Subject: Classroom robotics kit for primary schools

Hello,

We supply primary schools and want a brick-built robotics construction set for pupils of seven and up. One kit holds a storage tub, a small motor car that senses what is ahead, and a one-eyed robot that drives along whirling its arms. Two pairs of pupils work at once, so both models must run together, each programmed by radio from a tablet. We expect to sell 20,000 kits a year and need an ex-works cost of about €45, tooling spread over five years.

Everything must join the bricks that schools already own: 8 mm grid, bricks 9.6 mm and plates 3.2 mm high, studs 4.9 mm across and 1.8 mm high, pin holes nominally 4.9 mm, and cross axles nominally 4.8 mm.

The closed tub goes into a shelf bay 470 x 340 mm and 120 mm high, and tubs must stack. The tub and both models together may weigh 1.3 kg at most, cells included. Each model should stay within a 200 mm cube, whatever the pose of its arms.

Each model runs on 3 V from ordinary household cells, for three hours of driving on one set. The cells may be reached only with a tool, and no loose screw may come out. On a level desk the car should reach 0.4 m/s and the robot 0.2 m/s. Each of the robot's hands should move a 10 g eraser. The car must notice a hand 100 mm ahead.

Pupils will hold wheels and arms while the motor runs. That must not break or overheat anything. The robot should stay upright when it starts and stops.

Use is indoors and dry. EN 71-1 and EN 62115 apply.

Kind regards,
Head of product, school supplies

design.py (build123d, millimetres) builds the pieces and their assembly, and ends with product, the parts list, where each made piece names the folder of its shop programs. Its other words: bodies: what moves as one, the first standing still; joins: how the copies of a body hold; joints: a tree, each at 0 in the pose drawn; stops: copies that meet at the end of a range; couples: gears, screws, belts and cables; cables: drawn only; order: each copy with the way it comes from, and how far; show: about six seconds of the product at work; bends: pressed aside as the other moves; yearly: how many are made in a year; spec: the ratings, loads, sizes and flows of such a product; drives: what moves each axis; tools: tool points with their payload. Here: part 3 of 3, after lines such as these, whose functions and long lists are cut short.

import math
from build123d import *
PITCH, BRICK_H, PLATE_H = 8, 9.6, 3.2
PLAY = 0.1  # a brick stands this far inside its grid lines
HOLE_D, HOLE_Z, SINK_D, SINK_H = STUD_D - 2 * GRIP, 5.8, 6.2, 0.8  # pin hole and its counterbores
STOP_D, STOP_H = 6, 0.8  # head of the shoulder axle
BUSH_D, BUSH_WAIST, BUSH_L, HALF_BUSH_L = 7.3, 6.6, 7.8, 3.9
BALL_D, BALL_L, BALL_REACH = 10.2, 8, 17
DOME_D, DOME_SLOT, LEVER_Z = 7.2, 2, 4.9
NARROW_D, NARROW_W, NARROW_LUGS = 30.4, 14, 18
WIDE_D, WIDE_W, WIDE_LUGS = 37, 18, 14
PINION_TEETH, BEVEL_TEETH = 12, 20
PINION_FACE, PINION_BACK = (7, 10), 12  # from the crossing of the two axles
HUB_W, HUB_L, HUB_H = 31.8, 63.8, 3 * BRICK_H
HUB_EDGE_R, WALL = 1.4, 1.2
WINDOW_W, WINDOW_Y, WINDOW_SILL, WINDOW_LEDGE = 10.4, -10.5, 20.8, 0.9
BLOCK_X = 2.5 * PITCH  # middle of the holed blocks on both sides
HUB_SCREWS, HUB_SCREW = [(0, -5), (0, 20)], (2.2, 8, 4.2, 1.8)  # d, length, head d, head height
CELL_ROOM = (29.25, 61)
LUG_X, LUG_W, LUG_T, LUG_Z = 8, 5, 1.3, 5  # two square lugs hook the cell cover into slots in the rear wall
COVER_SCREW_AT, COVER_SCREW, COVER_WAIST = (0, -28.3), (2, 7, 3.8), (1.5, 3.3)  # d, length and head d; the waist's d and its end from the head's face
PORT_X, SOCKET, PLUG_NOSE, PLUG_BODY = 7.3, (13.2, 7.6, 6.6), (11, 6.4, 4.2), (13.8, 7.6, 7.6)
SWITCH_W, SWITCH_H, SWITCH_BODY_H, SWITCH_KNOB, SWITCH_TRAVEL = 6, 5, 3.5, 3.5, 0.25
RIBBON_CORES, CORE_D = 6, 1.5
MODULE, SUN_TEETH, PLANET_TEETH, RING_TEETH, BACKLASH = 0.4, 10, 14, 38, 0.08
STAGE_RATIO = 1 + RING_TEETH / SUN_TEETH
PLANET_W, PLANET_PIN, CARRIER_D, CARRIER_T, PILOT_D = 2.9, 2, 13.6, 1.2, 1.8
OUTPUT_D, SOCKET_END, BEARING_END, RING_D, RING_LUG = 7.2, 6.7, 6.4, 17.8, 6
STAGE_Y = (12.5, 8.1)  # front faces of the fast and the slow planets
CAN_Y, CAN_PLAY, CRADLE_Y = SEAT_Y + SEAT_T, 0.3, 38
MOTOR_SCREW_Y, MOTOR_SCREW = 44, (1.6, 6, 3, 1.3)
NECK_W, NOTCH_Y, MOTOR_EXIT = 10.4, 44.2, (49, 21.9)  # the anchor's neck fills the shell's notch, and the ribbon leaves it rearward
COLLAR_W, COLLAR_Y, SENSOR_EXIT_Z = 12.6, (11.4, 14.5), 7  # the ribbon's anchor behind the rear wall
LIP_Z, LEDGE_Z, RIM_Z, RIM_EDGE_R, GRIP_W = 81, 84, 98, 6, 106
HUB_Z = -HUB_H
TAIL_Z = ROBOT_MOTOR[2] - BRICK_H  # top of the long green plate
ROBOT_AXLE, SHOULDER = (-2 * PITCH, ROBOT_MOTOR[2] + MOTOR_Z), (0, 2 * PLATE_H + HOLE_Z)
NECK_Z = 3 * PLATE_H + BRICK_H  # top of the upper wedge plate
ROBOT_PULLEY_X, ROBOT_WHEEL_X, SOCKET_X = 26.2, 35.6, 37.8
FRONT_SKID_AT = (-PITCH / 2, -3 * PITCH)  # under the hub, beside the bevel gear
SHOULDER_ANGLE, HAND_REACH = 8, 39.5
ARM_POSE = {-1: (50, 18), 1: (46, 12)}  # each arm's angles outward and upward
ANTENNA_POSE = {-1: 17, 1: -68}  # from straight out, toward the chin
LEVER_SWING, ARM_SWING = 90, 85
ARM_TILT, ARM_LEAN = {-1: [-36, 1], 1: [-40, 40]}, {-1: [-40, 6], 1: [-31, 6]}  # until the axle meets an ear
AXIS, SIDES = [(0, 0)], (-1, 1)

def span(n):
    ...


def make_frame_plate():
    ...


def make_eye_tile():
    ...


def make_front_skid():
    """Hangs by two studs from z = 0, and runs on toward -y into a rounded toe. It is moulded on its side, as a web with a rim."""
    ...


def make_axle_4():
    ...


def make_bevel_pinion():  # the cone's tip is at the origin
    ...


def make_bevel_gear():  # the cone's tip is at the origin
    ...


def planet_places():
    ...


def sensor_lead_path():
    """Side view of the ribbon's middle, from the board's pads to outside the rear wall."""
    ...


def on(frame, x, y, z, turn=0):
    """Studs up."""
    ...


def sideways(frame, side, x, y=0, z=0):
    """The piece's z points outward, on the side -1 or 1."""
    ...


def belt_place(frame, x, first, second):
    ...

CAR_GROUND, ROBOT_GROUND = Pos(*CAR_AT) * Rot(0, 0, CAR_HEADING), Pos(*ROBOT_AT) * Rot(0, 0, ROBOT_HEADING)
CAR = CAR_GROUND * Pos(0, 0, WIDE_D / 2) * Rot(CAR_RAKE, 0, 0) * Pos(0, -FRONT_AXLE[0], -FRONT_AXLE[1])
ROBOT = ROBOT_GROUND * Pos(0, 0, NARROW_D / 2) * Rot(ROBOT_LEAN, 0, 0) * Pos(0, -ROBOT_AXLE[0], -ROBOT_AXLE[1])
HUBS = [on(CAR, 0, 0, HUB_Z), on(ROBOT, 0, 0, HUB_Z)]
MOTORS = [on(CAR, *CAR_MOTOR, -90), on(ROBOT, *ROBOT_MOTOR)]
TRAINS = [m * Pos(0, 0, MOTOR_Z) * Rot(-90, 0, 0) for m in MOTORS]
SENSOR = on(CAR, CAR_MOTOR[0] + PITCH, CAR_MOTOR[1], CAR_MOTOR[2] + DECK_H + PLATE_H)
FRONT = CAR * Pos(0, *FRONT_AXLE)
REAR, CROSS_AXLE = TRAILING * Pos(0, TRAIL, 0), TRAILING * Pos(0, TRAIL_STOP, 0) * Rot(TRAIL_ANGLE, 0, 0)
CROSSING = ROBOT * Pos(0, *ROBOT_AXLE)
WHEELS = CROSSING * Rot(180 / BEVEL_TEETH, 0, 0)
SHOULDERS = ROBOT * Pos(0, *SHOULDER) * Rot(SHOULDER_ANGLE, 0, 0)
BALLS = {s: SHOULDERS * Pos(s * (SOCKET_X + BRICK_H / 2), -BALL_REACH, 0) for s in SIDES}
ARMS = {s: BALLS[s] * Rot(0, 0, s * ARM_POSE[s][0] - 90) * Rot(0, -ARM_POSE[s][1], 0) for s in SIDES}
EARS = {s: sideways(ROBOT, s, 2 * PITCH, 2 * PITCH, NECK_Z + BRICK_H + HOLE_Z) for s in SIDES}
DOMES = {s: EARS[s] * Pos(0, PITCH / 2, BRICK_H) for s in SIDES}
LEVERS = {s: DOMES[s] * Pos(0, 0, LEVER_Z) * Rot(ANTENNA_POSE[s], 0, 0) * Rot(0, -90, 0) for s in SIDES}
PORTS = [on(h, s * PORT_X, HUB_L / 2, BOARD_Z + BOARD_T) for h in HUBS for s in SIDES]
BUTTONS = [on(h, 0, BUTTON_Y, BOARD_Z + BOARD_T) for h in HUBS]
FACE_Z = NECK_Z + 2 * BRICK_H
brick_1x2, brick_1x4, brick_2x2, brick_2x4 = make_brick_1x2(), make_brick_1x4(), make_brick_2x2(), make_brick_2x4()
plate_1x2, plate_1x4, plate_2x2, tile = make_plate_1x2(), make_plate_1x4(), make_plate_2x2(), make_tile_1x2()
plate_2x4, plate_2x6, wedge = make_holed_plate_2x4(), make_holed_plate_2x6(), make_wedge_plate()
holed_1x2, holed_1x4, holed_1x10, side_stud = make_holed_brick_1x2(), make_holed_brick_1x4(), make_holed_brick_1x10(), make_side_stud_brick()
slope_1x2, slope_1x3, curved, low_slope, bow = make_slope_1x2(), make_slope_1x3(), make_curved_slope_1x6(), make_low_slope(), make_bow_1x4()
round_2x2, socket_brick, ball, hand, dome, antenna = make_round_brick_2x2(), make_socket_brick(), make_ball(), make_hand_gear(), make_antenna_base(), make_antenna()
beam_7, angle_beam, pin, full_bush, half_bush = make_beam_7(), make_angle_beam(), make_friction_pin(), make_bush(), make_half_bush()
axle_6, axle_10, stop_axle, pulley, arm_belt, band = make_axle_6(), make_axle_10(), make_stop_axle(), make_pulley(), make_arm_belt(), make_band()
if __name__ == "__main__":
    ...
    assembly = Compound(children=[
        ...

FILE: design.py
        *[on(ROBOT, s * 4, y, TAIL_Z) * holed_1x2 for s in SIDES for y in (32, 48)],  # Grey holed brick 1x2
        *[ROBOT * Pos(s * 8, y, TAIL_Z + HOLE_Z) * pin for s in SIDES for y in (32, 48)],  # Black pin
        *[ROBOT * Pos(s * 12, 32, TAIL_Z + HOLE_Z) * Rot(0, 90, 0) * angle_beam for s in SIDES],  # Green angle beam
        on(ROBOT, 0, 12, TAIL_Z + 2 * PLATE_H, 90) * brick_1x4,  # Azure brick 1x4-1
        *[on(ROBOT, x, y, ROBOT_AXLE[1] - HOLE_Z, turn) * holed_1x4 for x, y, turn in ((0, 12, 90), (-12, -8, 0), (12, -8, 0))],  # Lime holed brick 1x4
        *[on(ROBOT, x, y, HUB_Z - k * PLATE_H, turn) * plate_1x4 for x, y, turn in ((0, 12, 90), (-12, -8, 0), (12, -8, 0)) for k in (2, 1)],  # Orange plate 1x4
        on(ROBOT, *FRONT_SKID_AT, HUB_Z) * make_front_skid(),  # Front skid-1
        TRAINS[1] * Pos(0, 0, SOCKET_END - span(4) / 2) * Rot(0, 90, 0) * make_axle_4(),  # Black axle 4-1
        CROSSING * Rot(-90, 0, 0) * make_bevel_pinion(),  # Bevel pinion-1
        CROSSING * Rot(-90, 0, 0) * Pos(0, 0, PINION_BACK + PLAY + HALF_BUSH_L / 2) * half_bush,  # Yellow half bush-3
        CROSSING * Rot(-90, 0, 0) * Pos(0, 0, PINION_BACK + 2 * PLAY + HALF_BUSH_L + BUSH_L / 2) * full_bush,  # Grey bush-3
        sideways(WHEELS, 1, 0) * make_bevel_gear(),  # Bevel gear-1
        *[sideways(place, s, ROBOT_PULLEY_X) * pulley for place in (WHEELS, SHOULDERS) for s in SIDES],  # Pulley
        *[belt_place(ROBOT, s * ROBOT_PULLEY_X, ROBOT_AXLE, SHOULDER) * arm_belt for s in SIDES],  # Arm belt
        *[on(ROBOT, s * BLOCK_X, -8, -BRICK_H) * curved for s in SIDES],  # Lime curved slope
        *[on(ROBOT, 0, y, 0, 90) * plate_2x4 for y in (0, 16)],  # White plate 2x4
        *[on(ROBOT, 0, 8, z) * wedge for z in (PLATE_H, NECK_Z - PLATE_H)],  # Lime wedge plate
        *[on(ROBOT, s * x, 0, 2 * PLATE_H) * holed_1x2 for s in SIDES for x in (12, 20)],  # Lime holed brick 1x2
        on(ROBOT, 0, 16, 2 * PLATE_H) * brick_2x2,  # Azure brick 2x2-2
        *[SHOULDERS * Rot(0, 0, 90 - 90 * s) * Pos(PITCH - STOP_H + span(4) / 2, 0, 0) * stop_axle for s in SIDES],  # Stop axle
        *[sideways(SHOULDERS, s, SOCKET_X - BRICK_H) * round_2x2 for s in SIDES],  # Clear round brick
        *[sideways(SHOULDERS, s, SOCKET_X) * socket_brick for s in SIDES],  # Socket brick
        *[sideways(ARMS[s], 1, 0) * ball for s in SIDES],  # Ball
        *[ARMS[s] * Pos((span(6) - BALL_L) / 2, 0, 0) * axle_6 for s in SIDES],  # Black axle 6
        *[sideways(ARMS[s], 1, HAND_REACH) * hand for s in SIDES],  # Hand gear
        on(ROBOT, 0, -4, NECK_Z) * low_slope,  # Orange low slope-5
        on(ROBOT, 0, 16, NECK_Z, 90) * brick_2x4,  # Orange brick 2x4-1
        on(ROBOT, 0, 16, NECK_Z + BRICK_H) * brick_2x2,  # Orange brick 2x2-1
        *[on(ROBOT, s * 12, y, NECK_Z + BRICK_H, 90 - 90 * s) * side_stud for s in SIDES for y in (12, 20)],  # Side stud brick
        on(ROBOT, 0, 16, FACE_Z) * make_eye_tile(),  # Eye tile-1
        *[on(ROBOT, s * 12, 16, FACE_Z) * plate_1x2 for s in SIDES],  # White plate 1x2
        on(ROBOT, 0, 16, FACE_Z + PLATE_H) * make_frame_plate(),  # Frame plate-1
        *[on(ROBOT, s * 12, 16, FACE_Z + 2 * PLATE_H) * bow for s in SIDES],  # Azure bow
        *[on(ROBOT, 0, y, FACE_Z + 2 * PLATE_H, 90) * tile for y in (4, 28)],  # Azure tile
        *[EARS[s] * slope_1x2 for s in SIDES],  # Black slope 1x2
        *[DOMES[s] * dome for s in SIDES],  # Antenna base
        *[LEVERS[s] * antenna for s in SIDES],  # Antenna
    ])


# ======== The product ========
WHITE, BLACK, GREY, DARK_GREY = "white plastic", "black plastic", "#9a9ca6 plastic", "#4d5058 plastic"
LIME, GREEN, ORANGE, AZURE, YELLOW = "#7fb01e plastic", "#12803a plastic", "#f39a12 plastic", "#1fb4dc plastic", "#f0d812 plastic"
CLEAR_BLUE, CLEAR_GREEN = "#58c4dc clear plastic", "#2f9a62 clear plastic"
POM, SPRING_STRIP = "acetal (POM)", "stainless spring steel 301"
DC_MOTOR = "small brushed DC motor 130, 3 V, 8000 rpm, 1.5 A stalled, short D shaft"
SWITCH = "tactile switch 6 x 6 x 5, surface mount, 1.6 N"


def made(folder, finish, material="ABS", **more):
    return {"folder": folder, "material": material, "finish": finish, **more}


def ring_belt(size, grams):
    return {"bought": f"silicone round drive belt, endless, {size} x 1.5", "material": "silicone", "finish": "#cfd62a rubber", "grams": grams, "flexible": True}


def lead(unit):
    return {"bought": f"{unit} lead, six-core ribbon cable 9 x 1.5, TPE jacket, 1.5 A", "material": "TPE", "finish": "black rubber", "grams": 0.2, "flexible": True}


def screw(d, length, *head):
    return {"bought": f"TAPPING {d}x{length}"}


PIECES = {
    "Tub": made("tub", YELLOW, "PP"),
    "Lid": made("lid", "#f1ecea clear plastic", "PP", flexible=True),  # its thin skirt springs past the tub's barbs
    "Tray": made("tray", WHITE, "PS"),
    "Cover card": made("card", "white card", "card"),
    "Hub body": made("hub_body", GREY),
    "Hub top": made("hub_top", WHITE),
    "Hub window": made("hub_window", "clear", "PC"),
    "Hub button": made("hub_button", "#12955a plastic"),
    "Cell cover": made("cell_cover", GREY),
    "Cover screw": {"bought": "captive countersunk screw M2 x 7, cross recess", "material": "steel", "finish": "zinc steel", "grams": 0.16,
                    "threads": [{"male": True, "d": COVER_SCREW[0], "pitch": 0.4, "from": [0, 0, COVER_WAIST[1]], "to": [0, 0, COVER_SCREW[1]]}]},
    "Cover insert": {"bought": "INSERT M2x4"},
    "Hub board": made("hub_board", "green", "FR4"),
    "Cell terminal": made("cell_terminal", "nickel", SPRING_STRIP, flexible=True),
    "Cell bridge": made("cell_bridge", "nickel", SPRING_STRIP, flexible=True),
    "Cell": {"bought": "CELL AA", "grams": 23},
    "Hub screw": screw(*HUB_SCREW),
    "Switch body": {"bought": SWITCH, "material": "pa6", "finish": BLACK, "grams": 0.25},
    "Switch knob": {"bought": SWITCH, "material": "pom", "finish": GREY, "grams": 0.03},
    "Socket": {"bought": "keyed 6-way board socket, surface mount, 1.5 A", "material": "pa6", "finish": GREY, "grams": 0.7},
    "Plug": {"bought": "keyed 6-way plug for ribbon cable, 1.5 A", "material": "PC", "finish": "clear", "grams": 1.2},
    "Motor nose": made("motor_nose", GREY),
    "Motor shell": made("motor_shell", WHITE),
    "Motor screw": screw(*MOTOR_SCREW),
    "Ring gear": made("ring_gear", WHITE, "PA6"),
    "Output carrier": made("output_carrier", ORANGE, POM),
    "Sun carrier": made("sun_carrier", WHITE, "PA6"),
    "Planet": made("planet", "#e6dcc0 plastic", POM),
    "Motor pinion": made("motor_pinion", WHITE, "PA6"),
    "Motor seat": made("motor_seat", WHITE, POM),
    "Motor can": {"bought": DC_MOTOR, "material": "steel", "finish": "zinc steel", "grams": 16.6},
    "Motor shaft": {"bought": DC_MOTOR, "material": "steel", "finish": "steel", "grams": 0.17},
    "Motor board": made("motor_board", "green", "FR4"),
    "Motor lead": lead("motor"),
    "Ribbon anchor": made("ribbon_anchor", "black rubber", "TPE"),
    "Sensor base": made("sensor_base", GREY),
    "Sensor top": made("sensor_top", WHITE),
    "Sensor lens": made("sensor_lens", "#2a1c22 clear plastic", "PC"),
    "Sensor board": made("sensor_board", "green", "FR4"),
    "Sensor lead": lead("sensor"),
    "Sensor anchor": made("sensor_anchor", "black rubber", "TPE"),
    "Azure brick 1x2": made("brick_1x2", AZURE),
    "Azure brick 1x4": made("brick_1x4", AZURE),
    "Black brick 1x4": made("brick_1x4", BLACK),
    "Lime brick 1x4": made("brick_1x4", LIME),
    "Azure brick 2x2": made("brick_2x2", AZURE),
    "Orange brick 2x2": made("brick_2x2", ORANGE),
    "Black brick 2x4": made("brick_2x4", BLACK),
    "Orange brick 2x4": made("brick_2x4", ORANGE),
    "Lime plate 1x2": made("plate_1x2", LIME),
    "White plate 1x2": made("plate_1x2", WHITE),
    "Black plate 1x4": made("plate_1x4", BLACK),
    "Orange plate 1x4": made("plate_1x4", ORANGE),
    "Grey plate 2x2": made("plate_2x2", GREY),
    "Black plate 2x3": made("holed_plate_2x3", BLACK),
    "Black plate 2x4": made("holed_plate_2x4", BLACK),
    "Orange plate 2x4": made("holed_plate_2x4", ORANGE),
    "White plate 2x4": made("holed_plate_2x4", WHITE),
    "Orange plate 2x6": made("holed_plate_2x6", ORANGE),
    "Lime plate 2x6": made("holed_plate_2x6", LIME),
    "Trailing arm": made("trailing_arm", ORANGE),
    "Green plate 2x8": made("holed_plate_2x8", GREEN),
    "Frame plate": made("frame_plate", GREY),
    "Lime wedge plate": made("wedge_plate", LIME),
    "Azure tile": made("tile_1x2", AZURE),
    "Eye tile": made("eye_tile", WHITE),
    "Grey holed brick 1x2": made("holed_brick_1x2", GREY),
    "Lime holed brick 1x2": made("holed_brick_1x2", LIME),
    "Lime holed brick 1x4": made("holed_brick_1x4", LIME),
    "Lime holed brick 1x10": made("holed_brick_1x10", LIME),
    "Side stud brick": made("side_stud_brick", WHITE),
    "Black slope 1x2": made("slope_1x2", BLACK),
    "Orange slope 1x3": made("slope_1x3", ORANGE),
    "Lime curved slope": made("curved_slope_1x6", LIME),
    "Orange inverted slope": made("inverted_slope_1x2", ORANGE),
    "Lime inverted slope": made("inverted_slope_1x3", LIME),
    "Orange low slope": made("low_slope", ORANGE),
    "Azure bow": made("bow_1x4", AZURE),
    "Black round plate": made("round_plate", BLACK),
    "Green round brick": made("round_brick_1x1", CLEAR_GREEN, "PC"),
    "Clear round brick": made("round_brick_2x2", CLEAR_BLUE, "PC"),
    "Socket brick": made("socket_brick", CLEAR_BLUE, "PC", flexible=True),  # only its two ears spring
    "Skid": made("skid", BLACK),
    "Front skid": made("front_skid", BLACK, POM),
    "Ball": made("ball", ORANGE),
    "Antenna base": made("antenna_base", WHITE),
    "Antenna": made("antenna", BLACK, POM),
    "Green beam": made("beam_7", GREEN),
    "Green angle beam": made("angle_beam", GREEN),
    "Black pin": made("friction_pin", BLACK, POM),

    "Grey pin": made("friction_pin", GREY, POM),
    "Grey axle 3": made("axle_3", GREY, POM),
    "Black axle 4": made("axle_4", BLACK, POM),
    "Black axle 6": made("axle_6", BLACK, POM),
    "Black axle 7": made("axle_7", BLACK, POM),
    "Black axle 10": made("axle_10", BLACK, POM),
    "Stop axle": made("stop_axle", DARK_GREY, POM),
    "Grey bush": made("bush", GREY),
    "Grey half bush": made("half_bush", GREY),
    "Yellow half bush": made("half_bush", YELLOW),
    "Rim": made("rim", WHITE),
    "Wide tyre": made("wide_tyre", "black rubber", "TPE"),
    "Narrow tyre": made("narrow_tyre", "black rubber", "TPE"),
    "Pulley": made("pulley", CLEAR_BLUE, "PC"),
    "Hand gear": made("hand_gear", BLACK, POM),
    "Bevel pinion": made("bevel_pinion", BLACK),
    "Bevel gear": made("bevel_gear", "#d8c496 plastic", POM),
    "Car belt": ring_belt(33, 0.25),
    "Arm belt": ring_belt(45, 0.3),
    "Band": ring_belt(12, 0.1),
}


def point(frame, x=0, y=0, z=0):
    return [round(v, 3) for v in (frame * Pos(x, y, z)).position]


def way(frame, x, y, z):
    return [round(v, 5) for v in ((frame * Pos(x, y, z)).position - frame.position).normalized()]


def ways(frame):
    """Above, below, ahead, behind, and the two sides by their sign."""
    return way(frame, 0, 0, 1), way(frame, 0, 0, -1), way(frame, 0, -1, 0), way(frame, 0, 1, 0), {s: way(frame, s, 0, 0) for s in SIDES}


def several(name, *numbers):
    return [f"{name}-{n}" for n in numbers]


# ---- Order of assembly; each step also names what its piece is joined to ----
JOINS = []


def start(*copies):
    return [{"put": list(copies)}]


def put(copy, comes, *onto, how="press", **more):
    JOINS.extend([copy, other, how] for other in onto)
    return [{"put": [copy], "from": comes, "travel": 110, **more}]


def drop(copies, comes):
    return [{"put": copies, "from": comes, "travel": 70}]


def group(name, steps, comes, *pairs, how="press"):
    JOINS.extend([*pair, how] for pair in pairs)
    return [{"group": name, "steps": steps}, {"put": ["@" + name], "from": comes, "travel": 140}]


def wind(copy, *onto):
    JOINS.extend([copy, other, "tie"] for other in onto)
    return [{"put": [copy], "in_place": "wound"}]


def hub_steps(n):
    hub = HUBS[n - 1]
    up, down, _, behind, side = ways(hub)
    window = {"put": [f"Hub window-{n}"], "turn": {"at": point(hub, 0, WALL - HUB_L / 2 + 0.2, WINDOW_SILL + PLAY), "axis": side[-1], "angle": 25},
              "path": [[2 * v for v in behind], [30 * v for v in down]]}
    body, board, top, pair = f"Hub body-{n}", f"Hub board-{n}", f"Hub top-{n}", (2 * n - 1, 2 * n)
    JOINS.append([f"Switch body-{n}", board, "solder"])
    fitted = start(board) + drop([f"Switch body-{n}", f"Switch knob-{n}"], up) + put(f"Socket-{pair[0]}", up, board, how="solder") + put(f"Socket-{pair[1]}", up, board, how="solder")
    cover = {"put": [f"Cell cover-{n}"], "turn": {"at": point(hub, 0, CELL_ROOM[1] / 2, LUG_Z), "axis": side[1], "angle": 2},
             "path": [[-1.6 * v for v in behind], [70 * v for v in down]]}
    return (start(body) + put(f"Cover insert-{n}", down, body) + drop(several("Cell terminal", *pair), down) + put(f"Cell bridge-{n}", down, body)
            + group(f"hub board {n}", fitted, up, *[(tab, board) for tab in several("Cell terminal", *pair)], how="solder")
            + put(f"Hub button-{n}", up, f"Switch knob-{n}")
            + group(f"hub top {n}", start(top) + [window], up) + drop(several("Hub screw", *pair), down)
            + put(f"Cell-{pair[0]}", down) + put(f"Cell-{pair[1]}", down) + [cover] + put(f"Cover screw-{n}", down))


def planets(n, stage):
    return several("Planet", *[6 * n - 5 + 3 * stage + k for k in range(3)])


def lead_steps(end, anchor, comes, board):
    return group(end.lower(), start(end) + put(anchor, comes, end, how="overmould"), comes, (end, board), how="solder")


def motor_steps(n):
    """The ribbon's far end is threaded through the shell's notch before its plug is crimped on; the shell then slides up along it."""
    up, down, ahead, behind, _ = ways(MOTORS[n - 1])
    can, shaft = f"Motor can-{n}", f"Motor shaft-{n}"
    rotor = start(can, shaft) + put(f"Motor pinion-{n}", ahead, shaft) + put(f"Motor board-{n}", behind, can, how="solder")
    return (start(f"Motor nose-{n}") + put(f"Output carrier-{n}", behind) + put(f"Ring gear-{n}", behind) + drop(planets(n, 1), behind)
            + put(f"Sun carrier-{n}", behind) + drop(planets(n, 0), behind) + put(f"Motor seat-{n}", behind) + group(f"motor can {n}", rotor, behind)
            + lead_steps(f"Motor lead-{n}", f"Ribbon anchor-{n}", up, f"Motor board-{n}")
            + put(f"Motor shell-{n}", behind, f"Motor nose-{n}", how="snap") + put(f"Motor screw-{n}", down))


def wheel_steps(n, tyre, comes, axle):
    return group(f"wheel {n}", start(f"Rim-{n}") + put(tyre, comes, f"Rim-{n}"), comes, (f"Rim-{n}", axle))


def car_steps():
    up, down, ahead, behind, side = ways(CAR)
    rails, front, rear = several("Lime holed brick 1x10", 1, 2), "Black axle 10-1", "Black axle 10-2"
    steps = start("Orange plate 2x6-1") + put("Orange plate 2x6-2", up, "Orange plate 2x6-1")
    for n, s in enumerate(SIDES, 1):
        steps += (put(rails[n - 1], up, "Orange plate 2x6-2") + put(f"Lime holed brick 1x2-{n}", up, "Orange plate 2x6-2")
                  + put(f"Lime plate 1x2-{n}", up, rails[n - 1]) + put(f"Green round brick-{n}", up, f"Lime plate 1x2-{n}")
                  + put(f"Orange inverted slope-{n}", up, "Orange plate 2x6-1") + put(f"Lime inverted slope-{n}", up, f"Orange inverted slope-{n}"))
        for k in (2 * n - 1, 2 * n):
            steps += put(f"Black round plate-{k}", up, f"Lime inverted slope-{n}") + put(f"Black pin-{k}", side[s], rails[n - 1], how="snap")
    for copy in several("Black plate 2x4", 1, 2, 3):
        steps += put(copy, up, *rails)
    steps += (put("Lime plate 2x6-1", up, *rails, *several("Lime holed brick 1x2", 1, 2)) + put("Black brick 2x4-1", up, "Black plate 2x4-3") + put("Black brick 2x4-2", up, "Lime plate 2x6-1")
              + put("Black brick 1x4-1", up, *several("Lime plate 1x2", 1, 2)) + put("Black plate 2x3-1", down, "Black brick 1x4-1"))
    for n in (1, 2):
        steps += put(f"Orange slope 1x3-{n}", up, "Lime plate 2x6-1") + put(f"Orange low slope-{n + 2}", up, "Black plate 2x3-1")
    # The motor's bed reaches back over three rows of studs, which hold about 170 N mm against the 56 of the belt's pull and the drive's torque.
    bed, footing = several("White plate 2x4", 2, 3), ["White plate 2x4-1", "Black plate 1x4-1"]
    steps += (put(footing[0], up, "Black plate 2x4-1") + put(footing[1], up, "Black plate 2x4-2") + put(bed[0], up, *footing) + put(bed[1], up, *footing)
              + put("Black plate 2x4-5", down, *rails) + put("Black plate 2x4-6", down, "Black plate 2x4-5")
              + put("Lime holed brick 1x2-3", down, *bed) + put("Black round plate-5", ahead, "Lime holed brick 1x2-3")
              + put("Black plate 1x4-2", up, *bed) + put("Lime brick 1x4-1", up, "Black plate 2x4-2")
              + put("Orange low slope-1", up, "Black plate 1x4-2") + put("Orange low slope-2", up, "Black plate 1x4-2")
              + put("Lime wedge plate-1", up, *several("Black brick 2x4", 1, 2), *several("Orange slope 1x3", 1, 2))
              + put("Black plate 2x4-4", up, "Black brick 1x4-1", *several("Green round brick", 1, 2)) + put("Orange plate 1x4-1", up, "Lime brick 1x4-1")
              + put("Green beam-1", side[-1], *several("Black pin", 1, 2), how="snap")
              + group("front axle", start(front) + put("Yellow half bush-1", side[-1], front) + put("Yellow half bush-2", side[1], front), side[1])
              + put("Green beam-2", side[1], *several("Black pin", 3, 4), how="snap"))
    collars = several("Grey half bush", 3, 4)
    for n, s in enumerate(SIDES, 1):
        arm, pin = f"Trailing arm-{n}", f"Grey pin-{n}"
        steps += put(pin, side[s], f"Lime holed brick 1x2-{n}", how="snap") + group(f"trailing arm {n}", start(arm) + wind(f"Band-{n}", arm), side[s], (arm, pin), how="snap")
        steps += drop(collars, down) + put("Black axle 7-1", side[1], *collars) if s < 0 else []
    wired = start("Sensor board-1") + lead_steps("Sensor lead-1", "Sensor anchor-1", up, "Sensor board-1")
    sensor = start("Sensor base-1") + group("sensor board", wired, up) + put("Sensor lens-1", up) + put("Sensor top-1", up) + put("Motor screw-3", down)
    steps += (put(rear, side[1]) + group("car motor", motor_steps(1), up, *[("Motor nose-1", plate) for plate in bed])
              + put("Grey axle 3-1", side[-1], "Output carrier-1") + put("Pulley-1", side[-1], "Grey axle 3-1") + put("Pulley-2", side[-1], front) + wind("Car belt-1")
              + put("Grey plate 2x2-1", up, "Motor nose-1") + group("sensor", sensor, up, ("Sensor base-1", "Grey plate 2x2-1"))
              + group("car hub", hub_steps(1), up, *[("Cell cover-1", plate) for plate in ("Orange plate 1x4-1", "Lime wedge plate-1", "Black plate 2x4-4")]))
    for n, s in enumerate(SIDES, 1):
        steps += (wheel_steps(n, f"Wide tyre-{n}", side[s], front) + put(f"Grey half bush-{n}", side[s], rear) + wheel_steps(n + 2, f"Narrow tyre-{n}", side[s], rear)
                  + put(f"Plug-{n}", behind, f"Socket-{n}"))
    return steps


def robot_steps():
    up, down, ahead, behind, side = ways(ROBOT)
    tail, axle, hips = "Green plate 2x8-1", "Black axle 10-3", several("Lime holed brick 1x4", 2, 3)
    steps = (start(tail) + put("Azure brick 2x2-1", down, tail) + put("Skid-1", down, "Azure brick 2x2-1")
             + put("Orange plate 2x4-1", up, tail) + put("Orange plate 2x4-2", up, "Orange plate 2x4-1") + put("Azure brick 1x4-1", up, "Orange plate 2x4-2")
             + put("Lime holed brick 1x4-1", up, "Azure brick 1x4-1") + put("Orange plate 1x4-2", up, "Lime holed brick 1x4-1") + put("Orange plate 1x4-3", up, "Orange plate 1x4-2"))
    motor_bed = several("Azure brick 1x2", 1, 2) + several("Grey holed brick 1x2", 1, 2, 3, 4)
    for copy in motor_bed:
        steps += put(copy, up, tail)
    chest = hub_steps(2) + put("Front skid-1", down, "Cell cover-2")
    for n, s in enumerate(SIDES, 1):
        for k in (2 * n - 1, 2 * n):
            steps += put(f"Black pin-{k + 4}", side[s], f"Grey holed brick 1x2-{k}", how="snap")
        steps += put(f"Green angle beam-{n}", side[s], *several("Black pin", 2 * n + 3, 2 * n + 4), how="snap")
        lower, upper = several("Orange plate 1x4", 2 * n + 2, 2 * n + 3)
        chest += put(upper, down, "Cell cover-2") + put(lower, down, upper) + put(hips[n - 1], down, lower)
    steps += (group("robot motor", motor_steps(2), up, *[("Motor nose-2", copy) for copy in motor_bed])
              + put("Black axle 4-1", ahead, "Output carrier-2") + put("Grey bush-3", ahead, "Black axle 4-1")
              + put("Yellow half bush-3", ahead, "Black axle 4-1") + put("Bevel pinion-1", ahead, "Black axle 4-1")
              + group("chest", chest, up, ("Cell cover-2", "Motor nose-2"), ("Cell cover-2", "Orange plate 1x4-3"))
              + put("Bevel gear-1", ahead) + put(axle, side[-1], "Bevel gear-1") + put("Plug-3", behind, "Socket-4")
              + put("White plate 2x4-4", up, "Hub top-2") + put("White plate 2x4-5", up, "Hub top-2")
              + put("Lime curved slope-1", up, "Hub body-2") + put("Lime curved slope-2", up, "Hub body-2")
              + put("Lime wedge plate-2", up, *several("White plate 2x4", 4, 5)) + put("Azure brick 2x2-2", up, "Lime wedge plate-2"))
    for n, s in enumerate(SIDES, 1):
        inner, outer = several("Lime holed brick 1x2", 2 * n + 2, 2 * n + 3)
        stop, ball, arm = f"Stop axle-{n}", f"Ball-{n}", f"Black axle 6-{n}"
        flats_first = {"at": point(ARMS[s]), "axis": way(ARMS[s], 0, 1, 0), "angle": ARM_POSE[s][1] - 90}
        steps += (group(f"shoulder {n}", start(stop) + put(inner, side[s]) + put(outer, side[s]), up, (inner, "Lime wedge plate-2"), (outer, "Lime wedge plate-2"))
                  + put(f"Grey bush-{n}", side[s], axle) + put(f"Pulley-{n + 2}", side[s], axle) + put(f"Pulley-{n + 4}", side[s], stop) + wind(f"Arm belt-{n}")
                  + wheel_steps(n + 4, f"Narrow tyre-{n + 2}", side[s], axle)
                  + put(f"Clear round brick-{n}", side[s], stop) + put(f"Socket brick-{n}", side[s], f"Clear round brick-{n}")
                  + put(ball, way(SHOULDERS, 0, -1, 0), turn=flats_first) + put(arm, way(ARMS[s], 1, 0, 0), ball) + put(f"Hand gear-{n}", way(ARMS[s], 1, 0, 0), arm))
    steps += (put("Lime wedge plate-3", up, "Azure brick 2x2-2", *several("Lime holed brick 1x2", 4, 5, 6, 7)) + put("Orange low slope-5", up, "Lime wedge plate-3")
              + put("Orange brick 2x4-1", up, "Lime wedge plate-3") + put("Orange brick 2x2-1", up, "Orange brick 2x4-1") + put("Eye tile-1", up, "Orange brick 2x2-1"))
    for n, s in enumerate(SIDES, 1):
        temples, dome = several("Side stud brick", 2 * n - 1, 2 * n), f"Antenna base-{n}"
        upright = {"at": point(LEVERS[s]), "axis": way(DOMES[s], 1, 0, 0), "angle": -ANTENNA_POSE[s]}  # a lever is clipped on upright, and then swung over
        lever = put(f"Antenna-{n}", side[s], turn=upright)
        steps += (put(temples[0], up, "Orange brick 2x4-1") + put(temples[1], up, "Orange brick 2x4-1") + put(f"White plate 1x2-{n}", up, *temples)
                  + put(f"Black slope 1x2-{n}", side[s], *temples) + group(f"antenna {n}", start(dome) + lever, side[s], (dome, f"Black slope 1x2-{n}")))
    steps += put("Frame plate-1", up, *several("White plate 1x2", 1, 2))
    for copy in several("Azure bow", 1, 2) + several("Azure tile", 1, 2):
        steps += put(copy, up, "Frame plate-1")
    return steps


def copies_in(steps):
    return [copy for step in steps for copy in (copies_in(step["steps"]) if "group" in step else step["put"]) if copy[0] != "@"]


UP = [0, 0, 1]
CAR_STEPS, ROBOT_STEPS = car_steps(), robot_steps()
ORDER = (start("Tub-1") + put("Tray-1", UP, "Tub-1", how="rests") + put("Cover card-1", UP, "Tray-1", how="rests") + put("Lid-1", UP)
         + group("car", CAR_STEPS, UP) + group("robot", ROBOT_STEPS, UP))

# ---- What moves ----
MOVING, JOINTS, COUPLES, STOPS = {}, [], [], []


def joint(name, kind, on_body, copies, at, axis, **more):
    """Each joint moves the body of its own name."""
    MOVING[name] = copies
    JOINTS.append({"name": name, "type": kind, "on": on_body, "moves": name, "at": at, "axis": axis, **more})


def hinge(name, on_body, copies, frame, axis=(1, 0, 0), **more):
    joint(name, "hinge", on_body, copies, point(frame), way(frame, *axis), **more)


def couple(follows, drive, between, **more):
    COUPLES.append({"follows": follows, "drive": drive, "between": between, **more})


CAR_TURNS, ROBOT_TURNS = 3, 1.5
CAR_RUN, ROBOT_RUN = round(CAR_TURNS * math.pi * WIDE_D, 1), round(ROBOT_TURNS * math.pi * NARROW_D, 1)
joint("lid", "slide", "tub", ["Lid-1"], [0, 0, LEDGE_Z], UP, range=[0, 60], comes_out=True, holds_by=["Lid-1", "Tub-1"])
joint("car", "slide", "tub", copies_in(CAR_STEPS), point(FRONT), way(CAR_GROUND, 0, -1, 0), range=[0, CAR_RUN], loose=True)
joint("robot", "slide", "tub", copies_in(ROBOT_STEPS), point(CROSSING), way(ROBOT_GROUND, 0, -1, 0), range=[0, ROBOT_RUN], loose=True, after={"car": CAR_RUN})
hinge("front axle", "car", ["Black axle 10-1", "Pulley-2", *[f"{name}-{n}" for name in ("Yellow half bush", "Rim", "Wide tyre") for n in (1, 2)]], FRONT)
hinge("rear axle", "car", ["Black axle 10-2", *several("Grey half bush", 1, 2), *several("Rim", 3, 4), *several("Narrow tyre", 1, 2)], REAR)
hinge("cross axle", "car", ["Black axle 7-1", *several("Grey half bush", 3, 4)], CROSS_AXLE)  # stops the trailing arms, and is free to turn in them
hinge("robot axle", "robot", ["Black axle 10-3", "Bevel gear-1", *several("Grey bush", 1, 2), *several("Rim", 5, 6), *several("Pulley", 3, 4), *several("Narrow tyre", 3, 4)], WHEELS)
couple("car output", "front axle", ["Pulley-1", "Pulley-2"], belt="Car belt-1")
couple("robot output", "robot axle", ["Bevel pinion-1", "Bevel gear-1"], ratio=-BEVEL_TEETH / PINION_TEETH)

for n, build, driven in ((1, "car", ["Grey axle 3-1", "Pulley-1"]), (2, "robot", ["Black axle 4-1", "Grey bush-3", "Yellow half bush-3", "Bevel pinion-1"])):
    train, output, sun_joint, rotor = TRAINS[n - 1], f"{build} output", f"{build} sun", f"{build} rotor"
    hinge(output, build, [f"Output carrier-{n}", *driven], train * Pos(0, 0, BEARING_END / 2), UP)
    hinge(sun_joint, build, [f"Sun carrier-{n}"], train * Pos(0, 0, STAGE_Y[1]), UP)
    hinge(rotor, build, [f"Motor shaft-{n}", f"Motor pinion-{n}"], train * Pos(0, 0, CAN_Y), UP)
    for stage, carrier, driver, sun_copy in ((1, output, sun_joint, f"Sun carrier-{n}"), (0, sun_joint, rotor, f"Motor pinion-{n}")):
        for copy, place in zip(planets(n, stage), planet_places()):
            hinge(copy.lower(), carrier, [copy], train * Pos(*place, STAGE_Y[stage] + PLANET_W / 2), UP)
            couple(copy.lower(), carrier, [copy, f"Ring gear-{n}"], ratio=-RING_TEETH / PLANET_TEETH)
        couple(driver, carrier, [sun_copy, planets(n, stage)[0]], ratio=STAGE_RATIO)
    switch = [f"Switch body-{n}", f"Switch knob-{n}"]
    joint(f"{build} button", "slide", build, [switch[1], f"Hub button-{n}"], point(BUTTONS[n - 1], z=SWITCH_H), way(BUTTONS[n - 1], 0, 0, -1), range=[0, SWITCH_TRAVEL], holds_by=switch)
    STOPS += [{"joint": f"{build} button", "at": SWITCH_TRAVEL, "between": switch}]  # the switch's own spring and case return and stop it

for n, s, name in ((1, -1, "right"), (2, 1, "left")):
    shoulder, lever = f"{name} shoulder", [f"Antenna-{n}", f"Antenna base-{n}"]
    hinge(shoulder, "robot", [f"Stop axle-{n}", f"Pulley-{n + 4}", f"Clear round brick-{n}", f"Socket brick-{n}"], SHOULDERS * Pos(2 * s * PITCH, 0, 0))
    couple(shoulder, "robot axle", [f"Pulley-{n + 4}", f"Pulley-{n + 2}"], belt=f"Arm belt-{n}")
    joint(f"{name} arm", "ball", shoulder, [f"Ball-{n}", f"Black axle 6-{n}", f"Hand gear-{n}"], point(BALLS[s]), way(BALLS[s], 0, 0, 1),
          range={"tilt": ARM_TILT[s], "lean": ARM_LEAN[s], "turn": [-ARM_SWING - s * ARM_POSE[s][0], ARM_SWING - s * ARM_POSE[s][0]]}, holds_by=[f"Ball-{n}", f"Socket brick-{n}"])
    ends = [-LEVER_SWING - ANTENNA_POSE[s], LEVER_SWING - ANTENNA_POSE[s]]
    hinge(f"{name} antenna", "robot", lever[:1], DOMES[s] * Pos(0, 0, LEVER_Z), range=ends, holds_by=lever)
    STOPS += [{"joint": f"{name} antenna", "at": end, "between": lever} for end in ends]

BODY_OF = {copy: name for name, copies in MOVING.items() for copy in copies}
BODIES = {"tub": ["Tub-1", "Tray-1", "Cover card-1"], **{name: [copy for copy in copies if BODY_OF[copy] == name] for name, copies in MOVING.items()}}


# ---- Ribbons: rows are (middle of the ribbon, the way from core 1 to core 6) in the build's frame ----
def ribbon(body, frame, rows):
    middles = [Vector(middle) for middle, _ in rows]
    chords = [(b - a).normalized() for a, b in zip(middles, middles[1:])]
    headings = [chords[0], chords[0], *[(a + b).normalized() for a, b in zip(chords[1:-2], chords[2:-1])], chords[-1], chords[-1]]
    widths = [(Vector(w) - h * h.dot(Vector(w))).normalized() for (_, w), h in zip(rows, headings)]
    return [{"d": CORE_D, "finish": "black rubber",
             "through": [[body, point(frame, *(m + w * CORE_D * (core - (RIBBON_CORES - 1) / 2))), way(frame, *h)] for m, w, h in zip(middles, widths, headings)]}
            for core in range(RIBBON_CORES)]


def rows_in(build, frame, points, across_way):
    local = build.inverse() * frame
    return [(point(local, *p), way(local, across_way, 0, 0)) for p in points]


def from_motor(build, motor):
    """The board faces the rear, so its first pad lies toward +x."""
    y, z = MOTOR_EXIT
    return rows_in(build, motor, [(0, y, z), (0, y + 1.5, z)], -1)


def into_plug(build, port):
    return rows_in(build, port, [(0, y, SOCKET[2] / 2) for y in (PLUG_BODY[1], 1.2)], 1)


CAR_RIBBON = from_motor(CAR, MOTORS[0]) + [
    ((36, -56, -14), (0.1, 1, 0)), ((46.5, -55, -21), (0.4, 0.9, 0.2)), ((54, -47, -33), (0.8, 0.3, 0.5)), ((53, -32, -41), (1, 0, 0.7)), ((48.5, -12, -40), (1, 0, 0.5)),
    ((41, 13, -37), (1, 0.1, 0.5)), ((33, 35, -33), (1, 0.1, 0.5)), ((24, 50, -24), (1, 0, 0.5)), ((15, 59, -10), (1, 0, 0.5)), ((9, 57, 3), (1, 0, 0.3)),
    ((7.3, 48, 1), (1, 0, 0))] + into_plug(CAR, PORTS[1])
SENSOR_RIBBON = rows_in(CAR, SENSOR, [(0, sensor_lead_path()[-1][0] + y, SENSOR_EXIT_Z) for y in (0, 1)], 1) + [
    ((-20, -28, -3.5), (1, 0, 0.9)), ((-25.5, -13, -9), (0.3, 0, 1)), ((-28, 6, -14), (0.3, 0, 1)), ((-27, 26, -21), (1, 0, 0.3)), ((-19, 44, -26), (0.8, -0.4, -0.5)),
    ((-10, 52, -19), (1, 0, -0.5)), ((-7.3, 48, -8), (1, 0, 0))] + into_plug(CAR, PORTS[0])
ROBOT_RIBBON = from_motor(ROBOT, MOTORS[1]) + [
    ((3, 73, -31), (-1, 0.2, 0)), ((9, 76, -41), (-1, 0.3, -0.3)), ((10, 70, -60), (-1, 0.3, 0)), ((-2, 60, -76), (-0.9, 0.4, 0)), ((-15, 50, -79), (-0.7, 0.7, 0)),
    ((-27, 35, -73), (-0.6, 0.8, 0)), ((-31, 27.5, -61), (-0.4, 1, 0)), ((-26, 27, -47), (-0.1, 1, 0)), ((-20, 32, -31), (-0.3, 1, -0.1)), ((-17, 37, -10), (-0.7, 0.6, 0.3)),
    ((-10, 40, 0), (-0.5, 0, 0.85)), ((-2, 42, 4.5), (0, -0.2, 1)), ((5.5, 45, 1.5), (0.8, 0, 0.6)), ((7.3, 43.4, -3.7), (1, 0, 0.1))] + into_plug(ROBOT, PORTS[3])

product = {
    "name": "Brick-built robotics kit",
    "yearly": 20000,
    "pieces": PIECES,
    "bodies": BODIES,
    "joins": JOINS,
    "joints": JOINTS,
    "stops": STOPS,
    "couples": COUPLES,
    "bends": [["Lid-1", "Tub-1"]],
    # The 130 motor gives 0.9 mN m running (0.4 A) and, behind 1.2 ohm of cells, fuses, bridge and shunt, 2.8 stalled (0.95 A); its greased gears give 23:1 at 75 %.
    # The car's belt slips at 0.03 N m (0.67 A), before the motor stalls. The robot's bevel pair adds 5:3 at 90 %.
    "drives": [{"joint": "front axle", "by": ["Motor can-1", "Motor shaft-1"], "rated": 0.015, "peak": 0.03, "speed": 1950},
               {"joint": "robot axle", "by": ["Motor can-2", "Motor shaft-2"], "rated": 0.023, "peak": 0.07, "speed": 1130}],
    "tools": [{"on": f"Hand gear-{n}", "at": point(ARMS[s], HAND_REACH), "payload_kg": 0.01} for n, s in enumerate(SIDES, 1)],
    # Rails in each hub: VBAT, two AA cells, 3 V, 1.5 A, through a resettable fuse and a transistor against reversed cells; +3V3, stepped up from it, 0.3 A.
    # Car motor: a DRV8837 bridge in the hub (1.8 A, from VBAT), port 2, cores 1 and 2 of its ribbon.
    # Robot motor: the same kind of bridge and port in the robot's hub. Core 3 is ground, and core 5 tells the hub what is plugged in.
    # Each bridge returns through a 0.1 ohm shunt, and the radio module stops a motor that draws over 0.55 A for a second; a thermistor in the unit backs this up.
    # Core 4 of both ports: +3V3 through a resettable fuse that holds 0.1 A and trips by 0.3 A.
    # Distance sensor: +3V3, 30 mA in pulses, serial data on core 6 of its ribbon, port 1 of the car's hub.
    # Button: on the hub's board, an input of the radio module, which stops the motors by putting the bridges to sleep. There are no brakes or encoders.
    "cables": ribbon("car", CAR, CAR_RIBBON) + ribbon("car", CAR, SENSOR_RIBBON) + ribbon("robot", ROBOT, ROBOT_RIBBON),
    "order": ORDER,
    "show": [{"move": {"car button": SWITCH_TRAVEL, "robot button": SWITCH_TRAVEL}, "seconds": 0.3},
             {"move": {"car button": 0, "robot button": 0}, "seconds": 0.3},
             {"move": {"car": CAR_RUN, "front axle": 360 * CAR_TURNS, "rear axle": round(360 * CAR_TURNS * WIDE_D / NARROW_D)}, "seconds": 2.6, "steady": True},
             {"move": {"robot": ROBOT_RUN, "robot axle": 360 * ROBOT_TURNS}, "seconds": 2.8, "steady": True}],
    "spec": {"grams": 1150, "volts": 3},
}
